Our customers package chips and build small boards, and their bond wires and mould compound won't hold where there's a film of grease or oxide. They want a batch vacuum plasma cleaner: one floor-standing cabinet with the chamber and its pump inside, that cleans lead frames, substrates and boards in argon or oxygen. I expect about 60 a year, and the build cost should stay under 30,000 euros each, bought units included.

A batch needs at least 0.6 m² of flat space, for pieces up to 330 mm square and 20 mm tall, 12 kg in all, spread evenly. One person loads it standing, so all the work should lie between 750 and 1250 mm above the floor, and opening or shutting the chamber should take no more than 60 N of effort. It has to get from open air to 10 Pa within two minutes. People should be able to see its state from across the room.

It gets a floor space of 1050 by 1050 mm and 2 m of height, including everything that sticks out except cords and hoses. Keep it under 400 kg for the goods lifts. Sites give us 400 V three-phase with neutral at 16 A, argon and oxygen at 2 to 4 bar on 1/4 inch face-seal fittings, compressed air at 5 bar in 8 mm tube, and a KF25 exhaust duct. There's no cooling water. The discharge must not start unless the chamber is shut and pumped down, and the emergency stop or an opened service door must kill it. We'll need to pass EN 60204-1 for the electrics and EN 55011 for radio emission.

---

**How much chamber, and where it goes**

The work area sets the chamber. On a single level, 0.6 m² is a tray about 775 mm square, and with services beside it the cabinet passes the 1050 mm limit. So I stack shelves. A load area of 376 x 375 mm takes the 330 mm pieces with room for fingers. Four of them give 0.564 m², which is short; five give 0.705 m². At a pitch of 70 mm, with their guides, they need a room 450 wide, 380 high and 380 deep: 65 litres.

A round chamber carries air pressure better, but one that holds these shelves and their rails needs a bore of about 550 mm, or 90 litres. That is nearly 40% more to pump in every cycle, so I take the box.

The pump is the other large object. Beside the chamber, its 240 mm would bring the overall width to about 1156 mm. Underneath, it lies front to back, 680 mm long in a cabinet 740 mm deep, and it lifts the shelves to 840 to 1120 mm above the floor, where a standing operator wants them. The generator hangs between the two. Gas and air parts fill a shallow bay left of the chamber, electrics one on the right.

**Pumping**

Going from 100,000 to 10 Pa takes V/S x ln(10,000). With 65 litres and a 40 m³/h pump (11.1 l/s) that is 54 s before line losses and outgassing; I expect about 90 s. A 16 m³/h pump needs 135 s even in theory. The line is KF40 throughout, with a bellows hose that keeps the pump's shaking from the chamber.

The isolation valve is air-lifted and spring-shut, so it closes if the air fails. At 0.5 MPa a 63 mm piston, with the stem's area taken off, gives about 1.5 kN against 700 N of spring at full lift. A lift of 16 mm opens π x 40 x 16 = 2010 mm², 1.6 times the bore's area.

**Air load and weight**

The back wall is the largest panel, 450 x 380 mm. At 20 mm thick it sees about 14 MPa in bending, roughly double that round a port, which welded 6061 aluminium carries easily: beside a weld it yields at about 115 MPa. The plates step into each other, so the steps take the air load and the welds mainly seal.

Chamber and door hold about 28 dm³ of metal, or 76 kg in aluminium. Steel of equal stiffness would be 0.71 times as thick but 2.9 times as dense: about 157 kg. That would put the cabinet near 420 kg, over the limit. A casting would need patterns and leak-prone thick sections for only 60 a year, so the chamber is milled plate, TIG-welded inside, with its seal face cut after welding.

**A door that one hand can shut**

The seal is a 6 mm cord in a groove 4.6 mm deep, squeezed 23% when metal meets metal. That takes roughly 5 N per mm over 1744 mm, nearly 9 kN, which no hand latch should supply. The air does it: the area inside the seal gives about 20 kN. The latch presses the cord only 0.2 mm, enough for pumping to start, and leaves a gap of 1.2 mm for the air to close. Its roller rests 4 degrees past dead centre, and the keeper can be set by 0.75 mm each way.

A single hinge pin spoils this. With 1.2 mm still open at the latch, the seal's hinge-side leg, 35 mm from the pin, would have only 0.08 mm left, so the hand would have to crush that leg. I use two links, each with a second pin, so the door settles 1.5 degrees either way and lands flat. A powered door would cost more and isn't needed.

**Discharge and gas**

Boards insulate, and direct current would charge them, so I use 13.56 MHz, an industrial band, at 1000 W. Shelves 1, 3 and 5 are live; 2 and 4 are earthed. They slide in PTFE rails and meet spring contacts at the back. Each is 2 mm aluminium with a 15 mm lip at front and rear, because a flat sheet would sag over 1 mm under its 2.4 kg.

The matching box could sit beside the generator, but the mismatched current would then run through a long cable. I bolt it to the chamber's back: the cable sees a clean 50 ohms and 4.5 A, and the wall is the return. Two steppers turn bought vacuum capacitors through insulating couplings.

Gas leaves twelve 1 mm jets under the ceiling. Their 9.4 mm² is a third of the tube's bore area, which evens the flow. It sinks through the perforated shelves to the low pump port.

**Making 60 a year**

The cost aim decides the cabinet: mild steel, powder coated, instead of stainless. The frame is mostly sawn 40 x 40 x 3 tube, drilled in jigs and welded. Skins and doors are 1.5 mm sheet, laser-cut or punched and folded. The large skins don't fit a tumbler, so their edges are broken by hand. Hinge leaves, links and most of the latch are milled C45; the gas pipes and their flange are 316L, electropolished. Pump, generator, capacitors, flow controllers, gauges, controls, locks and castors are bought.

**Order of assembly**

Frame, floor and skins are welded and coated, then stand on castors. Tray, pump and vacuum line go in. The chamber, with its matching box already fitted, slides back onto the last pipe joint. Bus bars, gas manifold, rails and generator follow, then the two side plates, the electric one wired on the bench. Fans, gas line and controls come next, then shelves with their stops, chamber door, cabinet doors and roof.

**Check against the brief**

- Work area: met, 0.705 m²; five load areas of 376 x 375 mm.
- Work height: met; the tightest place is 31 mm for pieces 20 mm tall, under the gas tube on the top shelf.
- 12 kg: to be tested with a hot shelf. Drawn out 300 mm, a shelf would keep only 18 mm under the PTFE lip and put at least 5 MPa on it. PTFE yields near 10 MPa cold and much sooner hot, so a loaded shelf could drop. Two stops screwed under each shelf therefore meet noses on its rails at 200 mm, which keeps 118 mm under the lip. The middle of an even load then hangs 22 mm before the rails, held over 130 mm, instead of 122 mm held over 30: the lip bears (22/130) / (122/30), a 24th as much. The rear pieces must be slid in under the shelf above, and a shelf comes out only when its stops are unscrewed.
- Loading height: met for the shelves, 840 to 1120 mm within 750 to 1250. Touch panel and stop button are centred at 1343 mm; if the buyer counts them as work, they must come down.
- Hand force: about 40 N expected at the latch; to be tested.
- Two minutes to 10 Pa: about 90 s expected; to be tested.
- Space: met with all doors shut and latched, 916 wide over conduit and lock, 912 deep from latch keeper to exhaust flange, 1810 high with the signal tower, within 1050 x 1050 x 2000. The open chamber door brings the depth to about 1400 mm; whether its swing counts is still to be asked.
- Visible state: met by the tower's three colours, above 1650 mm.
- Mass: estimated at 340 kg with oil; to be weighed.
- Supply: met, 9.6 of 16 A on the busiest phase. Gas, air and exhaust fittings are as asked.
- No water: none is used, but it isn't shown that air cools enough. If all 3.2 kW left through the two rear fans' 360 m³/h, the air would warm by 27 K; louvre losses are to be tested, and the air temperature at generator and electrics worked out against their ratings before release. A cut-out stops the discharge at 70 °C.
- Interlocks: door sensor and vacuum switch stand in series in the generator's enable line; stop button and four door switches drop its contactor. To be tested, as are EN 60204-1 and EN 55011.
- Cost: not costed; parts, bought units and labour must be summed against the 30,000 euros before release. Plate instead of castings, painted mild steel and a hand-worked door serve it.

What I accept: the 110 mm window shows only the middle shelf straight on. Service needs access from both sides and the rear. The incoming terminals and the wires to the main switch stay live when it is off, so those wires are orange. Colour keeps no finger away, so a yellow insulating cover closes the terminals at each end of them; it is pressed in once they are wired, and only a screwdriver frees it. The matching box's fan must be unplugged before its cover is lifted. Pump oil and door seal are yearly items.

design.py (build123d, millimetres) builds the pieces and their assembly, and ends with product, the parts list, where each made piece names the folder of its shop programs. Its other words: bodies: what moves as one, the first standing still; joins: how the copies of a body hold; joints: a tree, each at 0 in the pose drawn; stops: copies that meet at the end of a range; loops: pins that close a linkage; springs: their two ends; order: each copy with the way it comes from, and how far; show: about six seconds of the product at work; along: threaded on before the wire is fixed; bends: pressed aside as the other moves; carries: the load of its use; yearly: how many are made in a year; spec: the ratings, loads, sizes and flows of such a product; drives: what moves each axis; tools: tool points with their payload; harnesses: wires and cables with their ends, holds and runs, cut to length. Part 1 of 8:

FILE: design.py
"""Batch vacuum plasma cleaner: 65 litre chamber, five shelves, 13.56 MHz 1000 W, pump in the lower bay."""

import math
from functools import cache
from statistics import fmean

from build123d import *


UP, DOWN, FRONT, BACK, RIGHT, LEFT = (0, 0, 1), (0, 0, -1), (0, -1, 0), (0, 1, 0), (1, 0, 0), (-1, 0, 0)
STANDING = (Align.CENTER, Align.CENTER, Align.MIN)
CUT = Mode.SUBTRACT
HERE = Location()
ENDS = [HERE, Rot(180, 0, 0)]


def facing(point, way, across=None):
    """A place at point whose z looks along way; seen from there, its x runs to the right unless across is given."""
    return Plane(point, x_dir=across or (RIGHT if way[2] else (-way[1], way[0], 0)), z_dir=way).location


def seats(points, way):
    """Places of like screws or fittings: z = 0 under the head, +z out of the work."""
    return [facing(point, way) for point in points]


def on(bases, places):
    """The pattern of places, repeated on each base."""
    return [base * place for base in bases for place in places]


def grid(along, across, z=0):
    return [Pos(i * along / 2, k * across / 2, z) for i in (-1, 1) for k in (-1, 1)]


def circle(diameter, count, z=0, start=0):
    return [Rot(0, 0, start + 360 * k / count) * Pos(diameter / 2, 0, z) for k in range(count)]


def polar(radius, angle, centre=(0, 0)):
    return centre[0] + radius * math.cos(math.radians(angle)), centre[1] + radius * math.sin(math.radians(angle))


def swing(along, deep, reach, stay):
    """The angle at which a stay comes taut between a stud on a door, reach from its pivot, and a pin along and deep from the pivot."""
    pin = math.hypot(along, deep)
    return math.degrees(math.acos((reach ** 2 + pin ** 2 - stay ** 2) / (2 * reach * pin)) - math.atan2(deep, along))


# ---------------------------------------------------------------- sizes: threads
PITCH = {3: 0.5, 4: 0.7, 5: 0.8, 6: 1, 8: 1.25, 20: 1.5}  # M20 is the conduit thread of EN 60423
CORE = {3: 2.5, 4: 3.3, 5: 4.2, 6: 5, 8: 6.8, 20: 18.5}
CLEAR = {3: 3.4, 4: 4.5, 5: 5.5, 6: 6.6, 8: 9, 12: 13}
COUNTERBORE = {4: 8.5, 5: 10, 8: 14}
SUNK_HEAD = 2.24  # across an ISO 10642 head, in diameters
LEAD_IN = 0.5  # at the mouth of a seat
RIVET_NUT = {4: (6, 4.7, 8.7, 4.5), 5: (7, 5.6, 9.8, 5.5), 6: (9, 7.2, 11.2, 6.5)}  # hole, bore of the neck, length as set, thread
CLINCH_NUT_HOLE = 5.4  # for M4 self-clinching nuts

# ---------------------------------------------------------------- sizes: cabinet
WIDTH = 870
DEPTH = 740
HEIGHT = 1475
SKIRT_Z = 90
SHEET = 1.5  # skins and doors; the inside bend radius is one thickness
PLATE = 2  # inner sheet work
CORNER_R = 15
CORNER_GAP = 0.2  # between the rims of a folded pan
RETURN = 100  # how far a skin wraps round the side
LIP = 15  # the ledge that a door shuts on
MID_Y = DEPTH / 2
EAVES_Z = HEIGHT - SHEET
BOTH = [HERE, Pos(0, DEPTH, 0) * Rot(0, 0, 180)]  # the rear and left repeat the front and right, turned half round
SKIN_AT = Pos(0, 0, SKIRT_Z)
REAR_SKIN_AT = BOTH[1] * SKIN_AT
ROOF_AT = Pos(0, MID_Y, EAVES_Z)
PANEL_HOLE = {12: 12.5, 14.29: 14.6, 15.88: 16.2, 16: 16.5, 20: 20.5, 22: 22.3, 30: 30.5}  # by a fitting's thread; 22 is that of IEC 60947-5-1

# ---------------------------------------------------------------- sizes: chamber
AXIS_Z = 972  # centre of chamber, door and viewport
ROOM_W, ROOM_H, ROOM_D = 450, 380, 380
WALL = 20
REBATE, REBATE_PLAY = 3, 0.2  # the plates locate in each other by steps, which also bear the air's load
WELD_BEVEL, WELD_LIP, WELD_RELIEF = 2.5, 2, 3
CORNER_RELIEF, RELIEF_IN = 12, 3.5
FLANGE_W, FLANGE_H, FLANGE_T, FLANGE_R = 540, 530, 30, 35
MOUTH_R = 10
SEAL_Y = -22  # the flange's face
BACK_Y = SEAL_Y + ROOM_D
BOX_W, BOX_H, BOX_L = ROOM_W + 2 * WALL, ROOM_H + 2 * WALL, ROOM_D - FLANGE_T + 2 * REBATE
BOX_Y, BOX_END = BACK_Y + REBATE - BOX_L / 2, BACK_Y + WALL
BOX_LOW, BOX_TOP = AXIS_Z - BOX_H / 2, AXIS_Z + BOX_H / 2
CEILING_Z = BOX_TOP - WALL
FLANGE_AT = facing((0, SEAL_Y, AXIS_Z), FRONT)
BOTTOM_AT = Pos(0, BOX_Y, BOX_LOW)
CEILING_AT = Pos(0, BOX_Y, CEILING_Z)
SIDES_AT = [facing((ROOM_W / 2, BOX_Y, AXIS_Z), RIGHT), facing((-ROOM_W / 2, BOX_Y, AXIS_Z), LEFT)]
BACK_AT = facing((0, BACK_Y, AXIS_Z), BACK)
CUT_OUT_AT, CUT_OUT_STUD, CUT_OUT_H = Pos(55, 330, BOX_TOP), 6, 21  # stops the RF if the walls reach 70 C
EYE_BOLTS = seats([(x, 170, BOX_TOP) for x in (-190, 190)], UP)

# ---------------------------------------------------------------- sizes: cabinet doors
GAP = 3
PAN = 18  # depth of a door's folded rim
OPENING_W, OPENING_H, OPENING_Z = 570, 520, 130
REAR_OPENING_H = 1100
STRIP_W, STRIP_H, STRIP_Z = 430, 80, 562  # dark window before the generator
STRIP_LAP, STRIP_T, STRIP_HOLE = 20, 3, 7
PIVOT_IN, PIVOT_DEEP, PIVOT_D = 12, 10, 6  # from the door's edge and face
PIVOT_SHOULDER, PIVOT_NECK, PIVOT_THREAD = 10, 2.4, 9.5  # ISO 7379
BOSS_D, BOSS_L, BOSS_HOLE, BOSS_BEVEL, BOSS_IN = 10, 12, 10.2, 2, 10  # tapped bosses in the frame take pivots and stay pins
STAY_STUD, STAY_PIN, STAY_L = 300, 95, 360  # from the pivot, and apart when open; 150 N at the handle pulls each of two stays with 540 N
STAY_W, STAY_HOLE, STAY_SLOT, STAY_RUN, STAY_END = 15, 5.3, 6.4, 158, 2
STIFFENER, STIFFENER_L = 15, 1060  # a tube along the free edge of each tall door
LOCK_W, LOCK_H, LOCK_IN, LOCK_SPINDLE = 31, 120, 57, 47
LOCK_BODY_W, LOCK_BODY_H, LOCK_BODY_D = 25, 110, 12
LOUVRE_L, LOUVRE_W, LOUVRE_H = 100, 12, 4
LOUVRES = [(130 * i, 70 + 20 * k) for i in (-1, 0, 1) for k in range(8)]
STRIKE_L, STRIKE_FOOT, STRIKE_BACK = 140, 24, 2
FOAM_W, FOAM_H, FOAM_R = 6, 4.5, 2.5  # D strips on the upper and lower rims, against dust and rattle; 33% squeeze
FOAM_START, FOAM_END = 5, 35  # clear of the rim's swing round the pivot

# ---------------------------------------------------------------- sizes: frame
TUBE, TUBE_WALL, TUBE_R = 40, 3, 4.5
SILL_W = 25
POST_VENT_D, POST_VENT = 6, facing((300, TUBE / 2, 0), BACK)  # lets the air out in welding
CHANNEL_W, CHANNEL_H, CHANNEL_T = 50, 25, 5
PAD, PAD_T = 130, 10
CASTOR_X, CASTOR_H = 355, SKIRT_Z - PAD_T
POST_X, POST_Y = WIDTH / 2 - SILL_W - TUBE / 2, SHEET + TUBE / 2
POST_L, CROSS_L, SIDE_L = EAVES_Z - SKIRT_Z, 2 * POST_X - TUBE, DEPTH - 2 * POST_Y - TUBE
LOW_Z, MID_Z, TOP_Z = SKIRT_Z + TUBE / 2, BOX_LOW - TUBE / 2, EAVES_Z - TUBE / 2
SIDE_OPENING_W, SIDE_OPENING_H = DEPTH - 2 * RETURN, EAVES_Z - TUBE - OPENING_Z
SILL_L = SIDE_OPENING_W - 1
BEARER_YS = (100, 320)
POSTS_AT = on(BOTH, [Pos(x, POST_Y, SKIRT_Z + POST_L / 2) * Rot(0, 90, 0) for x in (-POST_X, POST_X)])
LOW_CROSS_AT, TOP_CROSS_AT = (on(BOTH, [Pos(0, POST_Y, z)]) for z in (LOW_Z, TOP_Z))
LOW_SIDE_AT, MID_SIDE_AT, TOP_SIDE_AT = (on(BOTH, [Pos(POST_X, MID_Y, z) * Rot(0, 0, 90)]) for z in (LOW_Z, MID_Z, TOP_Z))
LINTELS_AT = [half * Pos(0, POST_Y, OPENING_Z + high + TUBE / 2) for half, high in zip(BOTH, (OPENING_H, REAR_OPENING_H))]
SILLS_AT, HEADS_AT = (on(BOTH, [Pos((WIDTH - SILL_W) / 2, MID_Y, z) * Rot(0, 0, 90)]) for z in (LOW_Z, TOP_Z))
BEARERS_AT = [Pos(0, y, MID_Z) for y in BEARER_YS]
WASHER_T, BOLT_WASHER_T, LOCK_WASHER_T = 1, 1.6, 2  # ISO 7089 M5 and M8, DIN 127 M8
CHAMBER_BOLTS = seats([(x, y, BOX_LOW - TUBE - BOLT_WASHER_T) for x in (-190, 190) for y in BEARER_YS], DOWN)  # on washers
SPACER_D, SPACER_HOLE, SPACER_BEVEL = 12, 12.2, 2  # sleeves keep these bolts from crushing the bearers
SPACERS_AT = on(CHAMBER_BOLTS, [facing((0, 0, -BOLT_WASHER_T), DOWN)])
SPACER_ENDS = on(SPACERS_AT, [ENDS[1], Pos(0, 0, TUBE)])
PADS_AT = on(BOTH, [Pos(side * (WIDTH - PAD) / 2, PAD / 2, CASTOR_H) * Rot(0, 0, 90 - 90 * side) for side in (-1, 1)])
CASTORS_AT = [Pos(x, y, 0) for y in (PAD / 2, DEPTH - PAD / 2) for x in (-CASTOR_X, CASTOR_X)]
CASTOR_NUTS = on(CASTORS_AT, [Pos(0, 0, SKIRT_Z)])
WHEEL_AT = facing((-33, 0, 28), FRONT)
FLOOR_W, FLOOR_D = 780, 654
FLOOR_AT = Pos(0, MID_Y, OPENING_Z)
ROOF_SCREWS = on(BOTH, seats([(POST_X, MID_Y + y, HEIGHT) for y in (-290, 0, 290)] + [(0, POST_Y, HEIGHT)], UP))

# Each door's origin is the middle of its opening's lower edge, on the outer face; it hangs on the right.
OPENINGS = {
    "lower": (Pos(0, 0, OPENING_Z), OPENING_W, OPENING_H),
    "right": (Pos(WIDTH / 2, MID_Y, OPENING_Z) * Rot(0, 0, 90), SIDE_OPENING_W, SIDE_OPENING_H),
    "left": (Pos(-WIDTH / 2, MID_Y, OPENING_Z) * Rot(0, 0, -90), SIDE_OPENING_W, SIDE_OPENING_H),
    "rear": (Pos(0, DEPTH, OPENING_Z) * Rot(0, 0, 180), OPENING_W, REAR_OPENING_H),
}
LOWER_AT, RIGHT_AT, LEFT_AT, REAR_AT = (at for at, w, h in OPENINGS.values())
RIM_DEEP = dict.fromkeys((OPENING_W, SIDE_OPENING_W), PIVOT_DEEP)
RAIL_DEEP = {OPENING_W: SHEET + TUBE - BOSS_IN, SIDE_OPENING_W: SILL_W + BOSS_IN}
PIVOTS, STAY_STUDS, STAY_PINS = (  # on the four sills, then under the four heads
    [at * facing((w / 2 - GAP - PIVOT_IN - along, deep[w], top * h), way) for top, way in enumerate((UP, DOWN)) for at, w, h in OPENINGS.values()]
    for along, deep in ((0, RIM_DEEP), (STAY_STUD, RIM_DEEP), (STAY_PIN, RAIL_DEEP)))
STAY_WASHERS = on(STAY_STUDS, [Pos(0, 0, GAP + SHEET + z) for z in (0, WASHER_T + PLATE)])
STAY_NUTS = on(STAY_WASHERS[1::2], [Pos(0, 0, WASHER_T)])
STAYS_AT = [facing(stud.position, tuple(stud.z_axis.direction), tuple(pin.position - stud.position)) * Pos(0, 0, GAP + SHEET + WASHER_T) for stud, pin in zip(STAY_STUDS, STAY_PINS)]
DOOR_SWINGS = {name: swing(STAY_PIN, RAIL_DEEP[w] - PIVOT_DEEP, STAY_STUD, STAY_L) for name, (at, w, h) in OPENINGS.items()}
STIFFENERS_AT = [at * Pos(GAP + SHEET + (STIFFENER - w) / 2, SHEET + STIFFENER / 2, h / 2) for at, w, h in OPENINGS.values() if h > STIFFENER_L]
LOCKS_AT = [at * facing((LOCK_IN - w / 2, 0, h / 2), FRONT) for at, w, h in OPENINGS.values()]
LOCK_HOLES = [facing((0, y, -LOCK_BODY_D - SHEET), DOWN) for y in (-35, 15)]
LOCK_SCREWS = on(LOCKS_AT, LOCK_HOLES)
SPINDLE = Pos(0, LOCK_SPINDLE)
TONGUE_DEEP, TONGUE_T, TONGUE_SQUARE = PAN + SHEET + 0.4, 3, 8  # it passes behind the coated ledge
TONGUE_W, TONGUE_RAMP, TONGUE_RAMP_L = 18, 2, 6  # its edges draw the door in
TONGUE_HOLE = SPINDLE * facing((0, 0, -TONGUE_DEEP - TONGUE_T), DOWN)
TONGUE_SCREWS = on(LOCKS_AT, [TONGUE_HOLE])
STRIKES_AT = [at * Pos(-w / 2, 0, h / 2) for at, w, h in (OPENINGS["lower"], OPENINGS["rear"])]
FACE_FOAMS_AT, SIDE_FOAMS_AT = ([at * facing(((FOAM_START - FOAM_END) / 2, PIVOT_DEEP, z), way) for at, w, h in OPENINGS.values() if w == wide for z, way in ((0, UP), (h, DOWN))]
                                for wide in (OPENING_W, SIDE_OPENING_W))
GUARD_DEEP, GUARD_H = 33, 18  # door interlock switch under each lintel
GUARDS_AT = [at * facing((38 - w / 2, GUARD_DEEP, h), DOWN) for at, w, h in OPENINGS.values()]
GUARD_HOLES = [Pos(x, 0, GUARD_H) for x in (-9, 9)]
GUARD_SCREWS = on(GUARDS_AT, GUARD_HOLES)
DOOR_EARTHS = [at * facing((w / 2 - 60, SHEET, 300), BACK) for at, w, h in OPENINGS.values()]
FRAME_EARTHS = on(BOTH, [facing((CROSS_L / 2, POST_Y, 380), LEFT, DOWN), facing((-POST_X, POST_Y + TUBE / 2, 380), BACK, DOWN)])
MAIN_EARTH = facing((POST_X, DEPTH - POST_Y - TUBE / 2, 800), FRONT)  # beside the electric plate
TOP_EARTH = facing((POST_X, POST_Y + TUBE / 2, 1370), BACK)  # it and the tower's plug are reached through the right door
ROOF_EARTH = facing((320, 100, EAVES_Z), DOWN)
EARTH_BIGHT = (80, 260)  # of a door's earth lead: behind the door's face, and above the sill
STUD_FOOT, TAG_T, TAG_L, TAG_D = 1, 1, 20, 6  # weld stud's flange and crimped ring tag
TAG_MOUTH = facing((0, -TAG_L, TAG_D / 2), FRONT, UP)
BENT_TAG_MOUTHS = {4: Pos(0, -6.6, 14), 5: Pos(0, -15, 15)}  # by the screw; bent tags keep a door's lead off the door's rim
STRIP_AT = facing((0, SHEET, STRIP_Z), BACK)
STRIP_STUDS = on([STRIP_AT], grid(STRIP_W + STRIP_LAP, STRIP_H + STRIP_LAP))

# ---------------------------------------------------------------- sizes: chamber door
DOOR_W, DOOR_H, DOOR_R, DOOR_BEVEL = 545, 535, 38, 2
DOOR_T = 30
DOOR_Y = SEAL_Y - DOOR_T
DOOR_AT = facing((0, DOOR_Y, AXIS_Z), FRONT)
DOOR_SWING, DOOR_SETTLE = 110, 1.5
CORD, CORD_W, CORD_H, CORD_R = 6, 484, 414, 30  # the seal and its path
GROOVE_MOUTH, GROOVE_DEEP, GROOVE_ANGLE = 5.6, 4.6, 60  # dovetail, 23% squeeze
GROOVE_FLOOR = GROOVE_MOUTH + 2 * GROOVE_DEEP / math.tan(math.radians(GROOVE_ANGLE))
GROOVE_ENTRY, GROOVE_ENTRY_AT = 12, Pos(0, -CORD_H / 2, -DOOR_T)  # the cutter's way in, which also vents the groove
VIEW_D, RING_D, RING_PCD = 110, 175, 145
RING_R, RING_BEVEL = 6, 2
RING_T = 14
GLASS_D, GLASS_T, CUSHION_T, MESH_T = 130, 10, 1, 0.3
GLASS_FLOAT = 0.3  # the glass lies on its O-ring, clear of the metal
GLASS_SEAT_D, GLASS_SEAT = GLASS_D + 1, GLASS_FLOAT + GLASS_T + CUSHION_T + MESH_T
GLASS_RING, GLASS_CORD = 115, 3.5
RING_SCREWS = on([DOOR_AT], circle(RING_PCD, 6, RING_T - 5))
FLAG_X, FLAG_W, FLAG_H, FLAG_FOOT, FLAG_T = -200, 18, 26, 36, 5
FLAG_L = 26
FLAG_AT = Pos(FLAG_X, SEAL_Y, AXIS_Z + DOOR_H / 2)
FLAG_SCREWS = on([FLAG_AT], [Pos(x, -16, FLAG_T) for x in (-10, 10)])
SENSOR_AT = facing((FLAG_X, 0, AXIS_Z + DOOR_H / 2 + FLAG_H - FLAG_W / 2 - 2), FRONT)
SENSOR_GAP = 1  # under vacuum; it still sees the flag when the door is only latched
ELBOW_RISE, ELBOW_L = 24, 40
ELBOW_WELL, CONDUIT_SEAT = 16, 18
ELBOW_MOUTH = facing((0, -ELBOW_L, ELBOW_RISE), FRONT)
ELBOWS_AT = [facing((142, DOOR_Y, 802), FRONT) * Rot(0, 0, 24), facing((WIDTH / 2, 68, 752), RIGHT) * Rot(0, 0, -35)]
BOND_OFF, BOND_THREAD = 3, 7.2  # the door's screw stands off centre, so that the tag beside it rises into the elbow's bore
BOND_SEATS = [ELBOWS_AT[0] * Pos(0, BOND_OFF, -ELBOW_WELL), Pos(200, 130, BOX_TOP) * Rot(0, 0, 90)]  # bare metal, for the earth leads of door and chamber
BOND_SCREWS = on(BOND_SEATS, [Pos(0, 0, TAG_T + WASHER_T)])

# ---------------------------------------------------------------- sizes: double hinge
HINGE_PITCH, HINGE_H = 280, 85
FRAME_PIN_X, DOOR_PIN_X = 277, 230
PIN_RISE, PIN_D = 20, 10  # the pins stand this far before the door's face
PIN_Y = DOOR_Y - PIN_RISE
PIN_SHANK, PIN_THREAD, PIN_END, PIN_NECK_D, PIN_NECK_L = PIN_D - 0.04, 8, 9, 6.2, 2
KNUCKLE, LINK_H = 18, 54
BUSH_D, BUSH_L, BUSH_T, THRUST_T = 12, 12, 1, 2
EAR_GAP = LINK_H + 2 * (BUSH_T + THRUST_T) + 0.1
LEAF_W, LEAF_T = 70, 8
ROOT_R = 5.5  # inside corners of hinges, latch and flag
HEEL = KNUCKLE / math.sqrt(2) * math.sin(math.radians(DOOR_SWING - 45))  # the link's square corner stops here
LEAF_FOOT, LEAF_NECK, LEAF_STEP = FLANGE_W / 2 - FRAME_PIN_X, DOOR_W / 2 + 2.5 - FRAME_PIN_X, SEAL_Y + 1 - PIN_Y  # the fixed leaf clears the door
ADJUST_X, ADJUST_L = 20, 16  # set screws either side of the door pin
HINGE_ZS = (AXIS_Z - HINGE_PITCH / 2, AXIS_Z + HINGE_PITCH / 2)
FRAME_PINS, DOOR_PINS = ([Pos(x, PIN_Y, z) for z in HINGE_ZS] for x in (FRAME_PIN_X, DOOR_PIN_X))
PINS_AT = FRAME_PINS + DOOR_PINS
PIN_ENDS = on(PINS_AT, ENDS)
LEAF_SCREWS = on(DOOR_PINS, on([facing((0, PIN_RISE - LEAF_T, 0), FRONT)], grid(44, 70)))
EDGE_Y = SEAL_Y / 2  # screws in the flange's edges
POST_SCREWS = seats([(FLANGE_W / 2 + 7.5, EDGE_Y, z + step) for z in HINGE_ZS for step in (-28, 0, 28)], RIGHT)
ADJUST_TIP = PIN_RISE - LEAF_T - (ADJUST_X + 2.4) * math.tan(math.radians(DOOR_SETTLE))
ADJUSTERS = on(DOOR_PINS, seats([(x, ADJUST_TIP - ADJUST_L, 0) for x in (-ADJUST_X, ADJUST_X)], FRONT))

# ---------------------------------------------------------------- sizes: roller latch
LATCH_X, LATCH_W, LATCH_H, LATCH_BAND = -252, 50, 58, 32
LATCH_RISE, LATCH_T = 36, 5
LEVER_L, LEVER_T = 86, 14
NOSE_L, NOSE_ANGLE, DEAD_ANGLE = 32, 209, 205  # the roller lies 4 degrees past dead centre
ROLLER_D, ROLLER_T = 12, 6
LEVER_PIN, ROLLER_PIN, PIN_PLAY = 6, 4, 0.1  # spring pins, and the drilled holes that turn on them
WAVE_T, WAVE_GAP = 0.5, 0.7  # a wave washer on each side keeps the lever where it is put
LEVER_SLOT, FORK_W, FORK_L = LEVER_T + 2 * WAVE_GAP, ROLLER_T + 0.2, ROLLER_D / 2 + 1
LATCH_SQUEEZE = 0.2  # the hand presses the seal so far, with about 40 N; the vacuum does the rest
LATCH_SLACK = CORD - GROOVE_DEEP - LATCH_SQUEEZE  # under vacuum the roller stands off its hook
HOOK_L, HOOK_T = 7, 8  # past the roller's touch
LEVER_REST, CHEEK_FRONT = 3, -11  # from the pivot toward the door
HUB_R, LEVER_R, CHEEK_KNEE, CHEEK_R, REST_L, NOSE_ROOM_R = 9, 5, 14, 8, 10, 6.5
KEEPER_X = -300
KEEPER_HOLE, KEEPER_COUNTERBORE = 7.5, 12  # it is set by up to 0.75 each way until the latch presses the seal
KEEPER_CLEAR, KEEPER_KNEE, KEEPER_WAIST = 6, 40, 22  # it stands clear of the door's edge and of the roller
LATCH_AT = Pos(LATCH_X, DOOR_Y - LATCH_RISE, AXIS_Z)
LATCH_EDGE = -DOOR_W / 2 - LATCH_X
LATCH_SWING = NOSE_ANGLE - 180 + math.degrees(math.asin((LATCH_RISE - LATCH_T - ROLLER_D / 2) / NOSE_L))
ROLLER_AT = LATCH_AT * Pos(*polar(NOSE_L, NOSE_ANGLE))
LATCH_SCREWS = on([LATCH_AT * facing((LATCH_EDGE + LATCH_W / 2, LATCH_RISE - LATCH_T, 0), FRONT)], grid(21, 44))
KEEPER_SCREWS = seats([(-FLANGE_W / 2 - 18, EDGE_Y, AXIS_Z + z) for z in (-8, 8)], LEFT)

# ---------------------------------------------------------------- sizes: controls
CONTROL_X, CONTROL_Z = 174, 1343
PANEL_W, PANEL_H, PANEL_T = 175, 127, 6
BAND_W, BAND_H, SCREEN_W, SCREEN_H = 166, 84, 133, 76
PANEL_CUT_W, PANEL_CUT_H, PANEL_DEEP = 164, 116, 36
PANEL_AT = facing((-CONTROL_X, 0, CONTROL_Z), FRONT)
PANEL_CLAMPS = [PANEL_AT * Rot(0, 0, turn) * Pos(x, PANEL_CUT_H / 2 - 0.5, -SHEET) for turn in (0, 180) for x in (-55, 55)]
CLAMP_HOLE = facing((0, 5.5, -25), DOWN)
CLAMP_SCREWS = on(PANEL_CLAMPS, [CLAMP_HOLE])
CLAMP_HOOK = [(-2, 1), (-2, -1.5), (-4, -1.5), (-4, -3.5), (4, -3.5), (4, -1.5), (2, -1.5), (2, 1)]
STOP_AT = facing((0, 0, CONTROL_Z), FRONT)
STOP_HEAD, SHROUD_D, SHROUD_W = 36, 70, 60
RECESS_W, RECESS_H = 128, 102
RECESS_D = 35
RECESS_AT = facing((CONTROL_X, RECESS_D + SHEET, CONTROL_Z), FRONT)
SWITCH_AT = RECESS_AT * Pos(0, 0, SHEET)
SWITCH_W, SWITCH_T = 86, 10
SWITCH_WAY = 14  # for its shaft
SWITCH_HOLES = grid(67, 67, SWITCH_T - 2)
SWITCH_SCREWS = on([SWITCH_AT], SWITCH_HOLES)
LEGEND_W, LEGEND_H, LEGEND_T = 65, 24, 1
LEGENDS_AT = seats([(x, 0, 1268) for x in (0, CONTROL_X)], FRONT)
TOWER_D, TOWER_H, LENS_Z, LENS_H = 45, 335, 175, 145
TOWER_AT = Pos(262, 80, HEIGHT)

# ---------------------------------------------------------------- sizes: electrodes
SHELF_W, SHELF_D, SHELF_T, SHELF_LIP, LOAD_W = 423, 375, 2, 15, 376
SHELF_PITCH, SHELF_TRAVEL = 70, 200  # 118 of a shelf stays under the rails' lips
SHELF_PLAY = 1  # on each side, for a hot shelf between cold walls
RUNNER_BACK, RUNNER_R = 5, 3  # the flat edges that slide in the rails
SHELF_EAR_W, SHELF_EAR_D, SHELF_EAR_R = 6, 4, 1  # ears before the rails' ends keep a shelf square, clear of the back wall
PERFORATION, PERFORATION_PITCH, PERFORATIONS = 12, 25, 14
SHELF_ZS = [AXIS_Z + 8 + SHELF_PITCH * k for k in range(-2, 3)]  # top faces; the first, third and fifth are live
SHELF_Y = SEAL_Y + ROOM_D / 2
SHELVES_AT = [Pos(0, SHELF_Y, z) for z in SHELF_ZS]
RAIL_L, RAIL_W, RAIL_OVER, RAIL_UNDER, RAIL_GROOVE = 300, 25, 6, 20, 2.6
RAIL_Y, RAIL_BACK = 140, (ROOM_W - SHELF_W) / 2 - SHELF_PLAY
RAIL_MOUTH, RAIL_MOUTH_R = 12, 6.5
RAILS_AT = [Pos(side * ROOM_W / 2, RAIL_Y, z) * Rot(0, 0, 90 + 90 * side) for side in (1, -1) for z in SHELF_ZS]
RAIL_HOLES = seats([(10, y, -11) for y in (-110, 0, 110)], RIGHT)
RAIL_SCREWS = on(RAILS_AT, RAIL_HOLES)
RAIL_NOSE, SHELF_STOP_D, SHELF_STOP_L = 9, 8, 8  # a stop under each side of a shelf meets the nose of its rail
SHELF_STOP_SCREWS = on(SHELVES_AT, [Pos(side * (LOAD_W / 2 + 6), RAIL_Y - RAIL_L / 2 + RAIL_MOUTH + SHELF_TRAVEL + SHELF_STOP_D / 2 - SHELF_Y, 0) for side in (1, -1)])
BUS_X, BUS_W, BUS_T, BUS_STOP_Y = 204, 20, 10, 320
TOOTH_UNDER, TOOTH_OVER, STANDOFF_L = 8, 24, 16
FEED_Z = SHELF_ZS[2] + 42
LIVE_BUS_AT, EARTH_BUS_AT = (Pos(x, BUS_STOP_Y, SHELF_ZS[2]) for x in (BUS_X, -BUS_X))
STANDOFFS_AT = seats([(BUS_X, BACK_Y, SHELF_ZS[2] + z) for z in (-100, 110)], FRONT)
*LIVE_BUS_SCREWS, FEED_SCREW = on(STANDOFFS_AT + seats([(BUS_X, BACK_Y, FEED_Z)], FRONT), [Pos(0, 0, STANDOFF_L + BUS_T)])
EARTH_BUS_SCREWS = seats([(-BUS_X, BACK_Y - BUS_T, SHELF_ZS[2] + z) for z in (-30, 40)], FRONT)
CONTACT_W, CONTACT_T, CONTACT_SET = 16, 0.5, 4  # free, its heel stands so many degrees more open, and its knee 1.3 lower
CONTACT_TIP, CONTACT_KNEE, CONTACT_HEEL, CONTACT_R = (-29, 5), (-19, -0.4), (0, 5), 2  # from the shelf's rear edge
CONTACTS_AT = [Pos((BUS_X - 1) * (-1) ** k, BUS_STOP_Y, z) for k, z in enumerate(SHELF_ZS)]
CONTACT_SCREWS = on(CONTACTS_AT, [facing((0, -CONTACT_T, 16), FRONT)])

# ---------------------------------------------------------------- sizes: vacuum line
KF = {16: (30, 17.2, 20, 16), 25: (40, 26.2, 28, 24), 40: (55, 41.2, 44.5, 40)}  # ISO 2861: outside, recess, tube, bore
KF_RIM, KF_RECESS, KF_WEB, KF_SLOPE = 3, 2.5, 3.9, math.tan(math.radians(15))
PORT_SEAT = {size: sizes[2] + 0.1 for size, sizes in KF.items()}
KF_SEAL, KF_CORD = {16: 18, 25: 28, 40: 42}, 5
PORT_L, NIPPLE_L, VALVE_A, HOSE_L = 35, 130, 65, 210  # VALVE_A: from the axis to each face of a KF40 angle valve
STUB_L, LINE_D, LINE_WALL = 30, 45, 2  # the flanges of nipple and hose are butt-welded on
HOSE_D, HOSE_PLY, HOSE_FOLDS, HOSE_GIVE = 52, 0.2, 30, 3  # it gives as the pump settles on its buffers
BELLOWS_LAND, LAND_RELIEF = 2, 1.6  # a groove under each land leaves a lip that melts together with the bellows' foil
PUMP_L, PUMP_W, PUMP_H, PUMP_INLET, PUMP_OUTLET, PUMP_AXIS = 680, 240, 370, 245, 145, 122
PUMP_FEET_L, PUMP_FEET_W, PUMP_BASE = 340, 208, 14
BUFFER_H, BUFFER_STUD, BUFFER_THREAD = 30, 23, 8
TRAY_W, TRAY_L, TRAY_H = 290, 550, 20
PUMP_Z = OPENING_Z + PLATE + SHEET + BUFFER_H
LINE_Z = PUMP_Z + PUMP_H + HOSE_L + VALVE_A + 2 * KF_WEB
NIPPLE_Y = BOX_END + PORT_L + KF_WEB
VALVE_Y = NIPPLE_Y + NIPPLE_L + KF_WEB + VALVE_A
PUMP_Y = VALVE_Y - PUMP_INLET
PUMP_AT = Pos(0, PUMP_Y, PUMP_Z)
PUMP_SHAFT = facing((0, 0, PUMP_AXIS), FRONT)
PUMP_FEET = grid(PUMP_FEET_W, PUMP_FEET_L)
BUFFERS_AT = on([PUMP_AT * Pos(0, 0, -BUFFER_H)], PUMP_FEET)
PUMP_TOP = PUMP_H - 30
PUMP_EYE = Pos(0, 85, PUMP_TOP)
PUMP_BOLTS = on([PUMP_AT * Pos(0, 0, PUMP_BASE + BOLT_WASHER_T + LOCK_WASHER_T)], PUMP_FEET)  # without them the pump slides out at the rear
BUFFER_NUTS = on(BUFFERS_AT, [facing((0, 0, -SHEET - PLATE - CHANNEL_T), DOWN)])
CHANNELS_AT = [Pos(0, PUMP_Y + side * PUMP_FEET_L / 2, OPENING_Z) * Rot(180, 0, 0) for side in (-1, 1)]
TRAY_AT = Pos(0, 420, OPENING_Z + PLATE)
PUMP_PORT_AT = facing((0, BOX_END + PORT_L, LINE_Z), BACK)  # ports are placed by their faces
RF_PORT_AT = facing((BUS_X, BOX_END + PORT_L, FEED_Z), BACK, DOWN)
TOP_PORTS_AT = seats([(x, 270, BOX_TOP + PORT_L) for x in (-110, 0, 110)], UP)  # vent, gauge, switch
NIPPLE_AT = facing((0, NIPPLE_Y, LINE_Z), BACK)
VALVE_AT = Pos(0, VALVE_Y, LINE_Z - VALVE_A)
HOSE_AT = Pos(0, VALVE_Y, PUMP_Z + PUMP_H + KF_WEB)
MIST_AT = Pos(0, PUMP_Y + PUMP_OUTLET, PUMP_Z + PUMP_H + KF_WEB)
MIST_TAIL = 130
LINE_FLANGES_AT, HOSE_FLANGES_AT = ([at, at * facing((0, 0, long), DOWN)] for at, long in ((NIPPLE_AT, NIPPLE_L), (HOSE_AT, HOSE_L)))
HALF_WEB = Pos(0, 0, KF_WEB / 2)
KF40_JOINTS = [*on([PUMP_PORT_AT, NIPPLE_AT * Pos(0, 0, NIPPLE_L)], [HALF_WEB * Rot(0, 0, -90)]),
               *on([VALVE_AT, HOSE_AT, MIST_AT * Rot(0, 0, 180)], [HALF_WEB.inverse()])]
KF25_JOINT = RF_PORT_AT * HALF_WEB
KF16_JOINTS = on(TOP_PORTS_AT, [HALF_WEB])
KF_JOINTS = {16: KF16_JOINTS, 25: [KF25_JOINT], 40: KF40_JOINTS}
VENT_AT, GAUGE_AT, VACUUM_SWITCH_AT = on(KF16_JOINTS, [HALF_WEB])
SADDLE_W, SADDLE_T, SADDLE_CAP, SADDLE_SCREW = 80, 25, 28, 100
SADDLE_AT = Pos(0, NIPPLE_Y + NIPPLE_L / 2, LINE_Z)
PIPE_BEARER_AT = Pos(0, NIPPLE_Y + NIPPLE_L / 2, MID_Z)
SADDLE_SCREWS = on([SADDLE_AT], [Pos(x, 0, SADDLE_CAP) for x in (-31, 31)])

# ---------------------------------------------------------------- sizes: isolation valve
# Air at 0.5 MPa lifts the piston with 1500 N. The spring shuts it with 300 N, and has 700 N at full lift.
VALVE_LIFT = 16  # opens 1.6 times the area of the bore
VALVE_D, VALVE_BORE, VALVE_NECK, VALVE_SEAT, VALVE_TOP, VALVE_PORT_L = 90, 65, 32, 40, 100, 30
VALVE_PCD, VALVE_SCREW, VALVE_CORD = 81, 35, 2.5  # the screws are long enough to let the spring go slack
SPIGOT_PLAY, SEAL_LEAD, SEAL_LEAD_L = 0.1, 0.8, 2  # O-rings go over a lead-in of 22 degrees
POPPET_D, POPPET_T, POPPET_HUB, POPPET_H = 53, 6, 18, 36  # its rim stops on the seat
SEAT_RING, SEAT_CORD, SEAT_RECESS_D, SEAT_RECESS = 42, 3, 50, 2.3  # 23% squeeze
RETAINER_T, RETAINER_LIP, RETAINER_HUB, RETAINER_H, RETAINER_SCREW = 2.1, 0.5, 24, 8, 16  # its conical rim keeps the seal in
BELLOWS_D, BELLOWS_BORE, BELLOWS_PLY, BELLOWS_FOLDS = 42, 28, 0.13, 30
BONNET_SPIGOT, BONNET_T, BONNET_H = 4, 16, 26  # under and over the body's top face
BONNET_LOW = -BONNET_SPIGOT - BELLOWS_LAND
BELLOWS_L = VALVE_TOP + BONNET_LOW - VALVE_SEAT - POPPET_T - BELLOWS_LAND
STEM_D, STEM_PLAY, STEM_WAY, STEM_FOOT, STEM_TOP, STEM_SLOT = 12, 0.04, 12.2, 11, 19, 2  # the slot holds it while the nut is tightened
GUIDE_D, GUIDE_FLANGE = 14, 20  # the stem's bush
STEM_CORD, STEM_GROOVE_D, STEM_GROOVE_W = 2, 15.3, 2.65  # 17% squeeze
CYLINDER_BORE, PISTON_RING, PISTON_CORD, PISTON_GROOVE_W = 63, 58, 3, 4  # 17% squeeze
GROOVE_LAND = 3.5  # under each radial seal
PISTON_PLAY, PISTON_GAP, PISTON_T, PISTON_H, PISTON_SOCKET, PISTON_HOLE = 0.2, 1, 13, 16, 10, 8.2
SPRING_D, SPRING_WIRE, SPRING_COILS, SPRING_FREE, SPRING_L, SPRING_PLAY = 40, 5, 6, 78, 66, 1  # 25 N/mm
CYLINDER_WALL, CYLINDER_END = 4, 6
PISTON_TOP = BONNET_H - BONNET_T + PISTON_GAP + PISTON_T  # over the cylinder's foot, with the valve shut
CYLINDER_H, SPRING_ROOM = PISTON_TOP + SPRING_L + CYLINDER_END, SPRING_D + 2 * SPRING_PLAY
STEM_L = VALVE_TOP + BONNET_H + PISTON_GAP + PISTON_SOCKET - VALVE_SEAT - POPPET_H
AIR_PORT, LEAK_PORT = (facing((way[0] * VALVE_D / 2, 0, BONNET_T / 2), way) for way in (LEFT, RIGHT))  # to the piston, and to the inside of the bellows
AIR_WAY_X, LEAK_WAY_X, WAY_D, LEAK_PORT_D = -23, 12, 3, 5.5
SPOT_FACE_D, SPOT_FACE, FITTING_THREAD, FITTING_L = 12, 1, 4, 17
AIR_SEAT = AIR_PORT * Pos(0, 0, -SPOT_FACE)
VALVE_PORT_AT = VALVE_AT * facing((0, -VALVE_A, VALVE_A), BACK)
POPPET_AT, BONNET_AT = on([VALVE_AT], [Pos(0, 0, VALVE_SEAT), Pos(0, 0, VALVE_TOP)])
RETAINER_AT, BELLOWS_AT, STEM_AT = on([POPPET_AT], [facing((0, 0, SEAT_RECESS), DOWN), Pos(0, 0, POPPET_T + BELLOWS_LAND), Pos(0, 0, POPPET_H)])
GUIDE_AT, CYLINDER_AT, PISTON_AT = on([BONNET_AT], [facing((0, 0, BONNET_LOW), DOWN), Pos(0, 0, BONNET_T), Pos(0, 0, BONNET_H + PISTON_GAP)])
VALVE_SCREWS = on([CYLINDER_AT], circle(VALVE_PCD, 4, CYLINDER_END, 45))

# ---------------------------------------------------------------- sizes: RF feedthrough, matching box, generator
FEED_AT = KF25_JOINT * HALF_WEB
FEED_FLANGE_L, CERAMIC_D, CERAMIC_OUT, ROD_D, ROD_OUT = 12, 20, 33, 10, 40
BRAZE_L, BRAZE_GAP, CERAMIC_BEVEL = 5, 0.05, 0.5
FEED_CAP_D, FEED_CAP_T, FEED_CAP_LAP, FEED_CAP_GAP = 21, 1, 3, 0.02  # the skirt's gap opens in the furnace
COLLAR_D, COLLAR_SEAT, COLLAR_END = 22.6, 22.7, 20
CERAMIC_IN = KF_WEB + PORT_L + WALL + 8
ROD_IN = KF_WEB + PORT_L + WALL + STANDOFF_L
MATCH_W, MATCH_H, MATCH_D, MATCH_T, MATCH_X = 450, 210, 160, 6, 20
MATCH_Y, MATCH_Z = BOX_END + MATCH_T, FEED_Z - 40
MATCH_AT = facing((MATCH_X, BOX_END, MATCH_Z), BACK)
COVER_AT = facing((MATCH_X, MATCH_Y + MATCH_D, MATCH_Z), FRONT)
MATCH_ROWS = (MATCH_Z - 90, MATCH_Z + 90)
MATCH_LOW, MATCH_SKIRT, COVER_PLAY = MATCH_Z - MATCH_H / 2, 14, 0.5  # base and cover reach down over the floor's rims
MATCH_FLOOR_W, MATCH_FLOOR_D = MATCH_W - 2 * SHEET - COVER_PLAY, MATCH_D - SHEET
MATCH_FLOOR_AT = facing((MATCH_X, MATCH_Y + MATCH_FLOOR_D / 2, MATCH_LOW + SHEET), DOWN)
SKIRT_XS, SKIRT_ROW = [MATCH_X + x for x in (-200, -90, 90, 200)], MATCH_LOW - 8  # clear of gland, jack and isolation valve
MATCH_FLOOR_SCREWS, SKIRT_SCREWS = (seats([(x, y, SKIRT_ROW) for x in SKIRT_XS], way) for y, way in ((BOX_END, FRONT), (MATCH_Y + MATCH_D, BACK)))
MATCH_FLOOR_NUTS = on(MATCH_FLOOR_SCREWS, [facing((0, 0, -MATCH_T - SHEET), DOWN)]) + on(SKIRT_SCREWS, [facing((0, 0, -2 * SHEET), DOWN)])
MATCH_SCREWS = seats([(x, MATCH_Y, z) for x in (-170, 195) for z in MATCH_ROWS], BACK)
BULKHEAD_T, MOTOR_X, CARRIER_X, STRAP_T, STRAP_W = 10, -38, 5, 1.5, 24
CAPACITOR_X, CAPACITOR_Y = CARRIER_X + BULKHEAD_T + STRAP_T, MATCH_Y + 46
TUNE_D, TUNE_L, LOAD_D, LOAD_L, LOAD_Z = 55, 115, 73, 140, FEED_Z - 90
TUNE_AT, LOAD_AT = CAPACITORS_AT = seats([(CAPACITOR_X, CAPACITOR_Y, z) for z in (FEED_Z, LOAD_Z)], RIGHT)
CAPACITOR_HOLES = on([facing((0, 0, -STRAP_T - BULKHEAD_T), DOWN)], circle(40, 4, start=45))
CAPACITOR_SCREWS = on(CAPACITORS_AT, CAPACITOR_HOLES)
OUTPUT_STRAP_AT, INPUT_STRAP_AT = TUNE_AT * Pos(0, 0, TUNE_L), LOAD_AT * Pos(0, 0, LOAD_L)
END_SCREWS = on([OUTPUT_STRAP_AT, INPUT_STRAP_AT], [Pos(0, 0, STRAP_T)])
MOTORS_AT = seats([(MOTOR_X, CAPACITOR_Y, z) for z in (FEED_Z, LOAD_Z)], RIGHT)
MOTOR_HOLES = grid(31, 31, BULKHEAD_T)  # NEMA 17
MOTOR_SCREWS = on(MOTORS_AT, MOTOR_HOLES)
COUPLING_D, COUPLING_L, COUPLING_BORES, COUPLING_SEAT = 20, 30, (5, 6), 11
COUPLINGS_AT = on(MOTORS_AT, [Pos(0, 0, 14)])
GRUB_HOLES = seats([(10, 0, 5), (10.5, 0, 24.5)], RIGHT)  # on the flats of both shafts
GRUB_SCREWS = on(COUPLINGS_AT, GRUB_HOLES)

MOTOR_PLATE_AT, CARRIER_AT = seats([(x, MATCH_Y, MATCH_Z) for x in (MOTOR_X, CARRIER_X)], RIGHT)
PILLAR_XS, PILLAR_D = [MATCH_X + side * 208 for side in (-1, 1)], 14
PILLARS_AT = seats([(x, MATCH_Y, z) for x in PILLAR_XS for z in MATCH_ROWS], BACK)
BULKHEAD_SCREWS = seats([(x, BOX_END, z) for x in (MOTOR_X + BULKHEAD_T / 2, CARRIER_X + BULKHEAD_T / 2, *PILLAR_XS) for z in MATCH_ROWS], FRONT)
COVER_SCREWS = on([*PILLARS_AT, facing((MOTOR_X + BULKHEAD_T / 2, MATCH_Y, MATCH_ROWS[1]), BACK)], [Pos(0, 0, MATCH_D)])
COVER_LIFT = 120  # then it passes over the isolation valve and out at the rear door
COIL_R, COIL_TUBE, COIL_TURNS, COIL_LEG, COIL_OFF = 25, 6, 8, 50, 45  # about 1 microhenry
COIL_L = LOAD_L - COIL_TUBE  # its legs lie flat on lug and strap
LUG_REACH, LUG_DROP, STRAP_FOOT = COIL_OFF + 10, 20, 24
COIL_AT = facing((CAPACITOR_X + COIL_TUBE / 2, CAPACITOR_Y + COIL_OFF + COIL_R, MATCH_Z), RIGHT, FRONT)
EARTH_STRAP_SCREWS = seats([(CAPACITOR_X + 14, BOX_END, LOAD_Z + z) for z in (-20, 20)], FRONT)
EARTH_STRAP_NUTS = on(EARTH_STRAP_SCREWS, [facing((0, 0, -MATCH_T - STRAP_T), DOWN)])
BASE_SCREWS, CLINCH_NUTS = MATCH_FLOOR_SCREWS + EARTH_STRAP_SCREWS, MATCH_FLOOR_NUTS + EARTH_STRAP_NUTS
ROD_SCREW = FEED_AT * Pos(0, 0, ROD_OUT + STRAP_T)
JACK_X, JACK_Z = CAPACITOR_X + LOAD_L + STRAP_T + 1.5, MATCH_LOW + 2 * PLATE
JACK_AT = facing((JACK_X, CAPACITOR_Y, JACK_Z), DOWN)
JACK_BRACKET_AT = Pos(JACK_X, MATCH_Y, JACK_Z - PLATE)
JACK_SCREWS = on([JACK_BRACKET_AT], seats([(x, PLATE, 16) for x in (-12, 12)], BACK))
N_THREAD = 15.88  # N jack, 5/8-24
BRACKET_FOOT, BRACKET_RIM = 26, 2
JACK_FLANGE, JACK_PIN_D, JACK_PIN_L = 2, 3, 26
BOARD_W, BOARD_H, BOARD_T, BOARD_R, BOARD_RISE = 80, 120, 1.6, 2, 10
BOARD_AT = facing((-135, MATCH_Y + BOARD_RISE, MATCH_Z), BACK)
BOARD_HOLE, BOARD_POSTS = 3.2, grid(BOARD_W - 10, BOARD_H - 10)
BOARD_HOLES = on([BOARD_AT], BOARD_POSTS)
BOARD_PORTS = {"supply": (15, -52), "detector": (-16, -53), "tune": (-33, 34), "load": (-33, -34)}  # middles of the connectors
BOARD_LAMPS = (33, 33.5)  # between the two lamps, which are seen through the cover's air holes
SCREEN_GLAND_HOLE = 12.3  # for an M12 gland of EN 60423
SCREEN_GLAND_AT = facing(((BOARD_AT * Pos(*BOARD_PORTS["supply"])).position.X, MATCH_Y + BOARD_RISE + BOARD_T + 3, MATCH_LOW), DOWN)
DETECTOR_W, DETECTOR_L, DETECTOR_OFF, DETECTOR_RISE = 42, 60, 16, 8  # the jack's pin runs through its origin
DETECTOR_AT = Pos(JACK_X, CAPACITOR_Y, JACK_Z + DETECTOR_RISE)
DETECTOR_POSTS = on([Pos(0, DETECTOR_OFF)], grid(DETECTOR_W - 10, DETECTOR_L - 10)[1:])  # none stands under the load capacitor
DETECTOR_HOLES = on([DETECTOR_AT], DETECTOR_POSTS)
DETECTOR_PORT, PICKUP_PADS, CLINCH_D = (-14.5, 28), [(-1.8, 10), (1.8, 10)], 4.2
CORE_D, CORE_BORE, CORE_H, WINDING_T = 12.7, 7.1, 4.9, 0.5  # current transformer round the jack's pin
WINDING_TURNS, WINDING_WIRE = 30, 0.3
SLEEVE_D, SLEEVE_BORE, SLEEVE_L = 5.5, 3.1, DETECTOR_RISE - JACK_FLANGE
PICKUP_AT = DETECTOR_AT * Pos(0, 0, -CORE_H - WINDING_T)
DETECTOR_WAY = DETECTOR_AT * facing((*DETECTOR_PORT, BOARD_T + 1.8), RIGHT)  # its cable runs straight through both bulkheads
CABLE_HOLE, MOTOR_PILOT, SHAFT_WAY = 11, 22.1, COUPLING_D + 2  # the detector cable's plug passes; NEMA 17 pilot
JACK_WAY = 26  # in the box's floor
VENT_D, VENT_PITCH, VENTS = 6, 10, 10  # air holes that keep the RF in
GENERATOR_W, GENERATOR_H, GENERATOR_D, GENERATOR_Y = 440, 88, 380, 50  # 19 inch, two units
GENERATOR_AT = Pos(0, GENERATOR_Y, STRIP_Z)
PLUG_L = 36
PLUGS_AT = [GENERATOR_AT * facing((JACK_X, GENERATOR_D + 10, 0), BACK), JACK_AT * Pos(0, 0, 16)]
CRADLE_W, CRADLE_L, CRADLE_LIP = GENERATOR_W + 2 * PLATE, 330, 32
CRADLE_NOTCH_L, CRADLE_NOTCH_H = 100, 20  # for the tail of the lower door's upper stay
CRADLE_SCREWS = seats([(side * (CRADLE_W / 2 + 18), y, BOX_LOW - TUBE - PLATE) for side in (-1, 1) for y in BEARER_YS], DOWN)
GENERATOR_HOLES = [facing((way[0] * CRADLE_W / 2, y, 0), way) for way in (RIGHT, LEFT) for y in (90, 290)]
GENERATOR_SCREWS = on([GENERATOR_AT], GENERATOR_HOLES)

# ---------------------------------------------------------------- sizes: gas, air and electric plates
BAY_X, BAY_W, BAY_H = 257, 420, EAVES_Z - TUBE - BOX_LOW  # a channel of sheet on each side of the chamber
BAY_Z, BAY_D = BOX_LOW + BAY_H / 2, POST_X - BAY_X
ELECTRIC_AT, GAS_AT = on(BOTH, [facing((BAY_X, MID_Y, BAY_Z), RIGHT)])
BAY_LOW_SCREWS = on(BOTH, seats([(POST_X - 10, MID_Y + y, BOX_LOW + PLATE) for y in (-185, 185)], UP))
BAY_TOP_SCREWS = on(BAY_LOW_SCREWS, [facing((0, 0, BAY_H - 2 * PLATE), DOWN)])
GAS_THREAD, GAS_PITCH, GAS_BORE, GASKET_T = 14.29, 1.411, 4.6, 0.7  # 1/4 face seal, 9/16-18
GAS_TUBE, GAS_WALL = 6, 1
BULKHEAD_IN, BULKHEAD_OUT, UNION_L, FILTER_L, MFC_L, GAS_VALVE_L, GLAND_L = 30, 24, 35, 84, 124, 57, 28
MFC_AXIS, GAS_VALVE_AXIS, GAS_VALVE_H = 12.7, 11.2, 72
GAS_X, GAS_ZS = -BAY_X - MFC_AXIS, (1297, 1357)  # argon, oxygen
FILTER_Y = DEPTH - BULKHEAD_IN - UNION_L - FILTER_L / 2
MFC_Y = FILTER_Y - UNION_L - (FILTER_L + MFC_L) / 2
GAS_VALVE_Y = MFC_Y - UNION_L - (MFC_L + GAS_VALVE_L) / 2
GLAND_Y = GAS_VALVE_Y - GAS_VALVE_L / 2
GAS_INLETS_AT = seats([(GAS_X, DEPTH, z) for z in GAS_ZS], BACK)
FILTERS_AT = seats([(GAS_X, FILTER_Y, z) for z in GAS_ZS], FRONT)
UNIONS_AT = seats([(GAS_X, y + (long + UNION_L) / 2, z) for y, long in ((FILTER_Y, FILTER_L), (MFC_Y, MFC_L), (GAS_VALVE_Y, GAS_VALVE_L)) for z in GAS_ZS], FRONT)
MFCS_AT = seats([(-BAY_X, MFC_Y, z) for z in GAS_ZS], LEFT)
SHIMS_AT = seats([(-BAY_X, GAS_VALVE_Y, z) for z in GAS_ZS], LEFT)
GAS_VALVES_AT = on(SHIMS_AT, [Pos(0, 0, SHEET)])
GLANDS_AT = seats([(GAS_X, GLAND_Y, z) for z in GAS_ZS], FRONT) + on(GAS_INLETS_AT, [Pos(0, 0, BULKHEAD_OUT)])  # the last two take the site's tubes
MFC_HOLES = seats([(side * 34.5, side * 9, 0) for side in (-1, 1)], DOWN)  # MFC foot: two M4 on 69 x 18
GAS_VALVE_HOLES = seats([polar(12.7, angle) + (0,) for angle in (45, 225)], DOWN)
MFC_SCREWS = on(on(MFCS_AT, MFC_HOLES), [Pos(0, 0, PLATE)])
GAS_VALVE_SCREWS = on(on(SHIMS_AT, GAS_VALVE_HOLES), [Pos(0, 0, PLATE)])
MIXER_X, MIXER_Y, MIXER_D, MIXER_T, MIXER_RING, MIXER_CORD = -205, 110, 60, 12, 30, 2.5
MIXER_WELL_D, MIXER_WELL = MIXER_RING - 6, 3
PIPE_YS, PIPE_R, PIPE_SEAT, PIPE_SOCKET = (MIXER_Y + 8, MIXER_Y - 8), 20, 6.1, 4
MIXER_AT = Pos(MIXER_X, MIXER_Y, BOX_TOP)
MIXER_SCREWS = on([MIXER_AT], circle(48, 4, MIXER_T, 45))
PIPES_AT = [Pos(GAS_X, GLAND_Y - GASKET_T - GLAND_L, z) for z in GAS_ZS]
BLOCK_W, BLOCK_L, BLOCK_H, MANIFOLD_D, MANIFOLD_IN = 20, 44, 14, 8, 6
GAS_WAY, BLOCK_WAY, BLOCK_WAY_L, MANIFOLD_SEAT, JET_D, JET_XS = 6, 5, 14, MANIFOLD_D + 0.1, 1, range(-165, 166, 30)
MANIFOLD_L = 2 * (-MIXER_X - BLOCK_W / 2 + MANIFOLD_IN) - 1
MANIFOLD_AT = Pos(0, MIXER_Y, CEILING_Z - BLOCK_H / 2)
BLOCKS_AT = [Pos(0, MIXER_Y, CEILING_Z) * Rot(0, 0, turn) * Pos(MIXER_X, 0, 0) for turn in (0, 180)]
BLOCK_SCREWS = on(BLOCKS_AT, seats([(0, y, -BLOCK_H) for y in (-14, 14)], DOWN))
REGULATOR_AT, PILOTS_AT = GAS_AT * Pos(-120, -90), GAS_AT * Pos(70, -90)
AIR_FOOT, AIR_INLET_L = 4, 22
REGULATOR_HOLES, PILOT_HOLES = ([Pos(side * x, y, AIR_FOOT) for side in (-1, 1)] for x, y in ((28, 26), (44, 22)))
AIR_SCREWS = on([REGULATOR_AT], REGULATOR_HOLES) + on([PILOTS_AT], PILOT_HOLES)
SERVICE_X = 328  # connections beside the rear door
AIR_INLET_AT, EXHAUST_AT, MAINS_AT = seats([(-SERVICE_X, DEPTH, 1000), (-SERVICE_X, DEPTH, MIST_AT.position.Z + MIST_TAIL), (SERVICE_X, DEPTH, 900)], BACK)
FAN_W, FAN_D, FAN_T, FAN_EAR, FAN_WIRE = 120, 116, 38, 4, 1.6
REAR_FANS_AT = [facing((x, DEPTH - SHEET, 1352), FRONT, LEFT) for x in (-110, 110)]  # their tabs point to the electric plate
MATCH_FAN_AT = facing((CAPACITOR_X + LOAD_L / 2, MATCH_Y + MATCH_D, MATCH_Z), BACK)  # cools the coil
FANS_AT, FANS = [*REAR_FANS_AT, MATCH_FAN_AT], (1, 2, 3)
FAN_HOLES = grid(105, 105)
GRILLE_SLOT, GRILLE_YS = 5, range(-48, 49, 8)
FAN_SCREWS = on(on(FANS_AT, FAN_HOLES), [facing((0, 0, -SHEET), DOWN)])
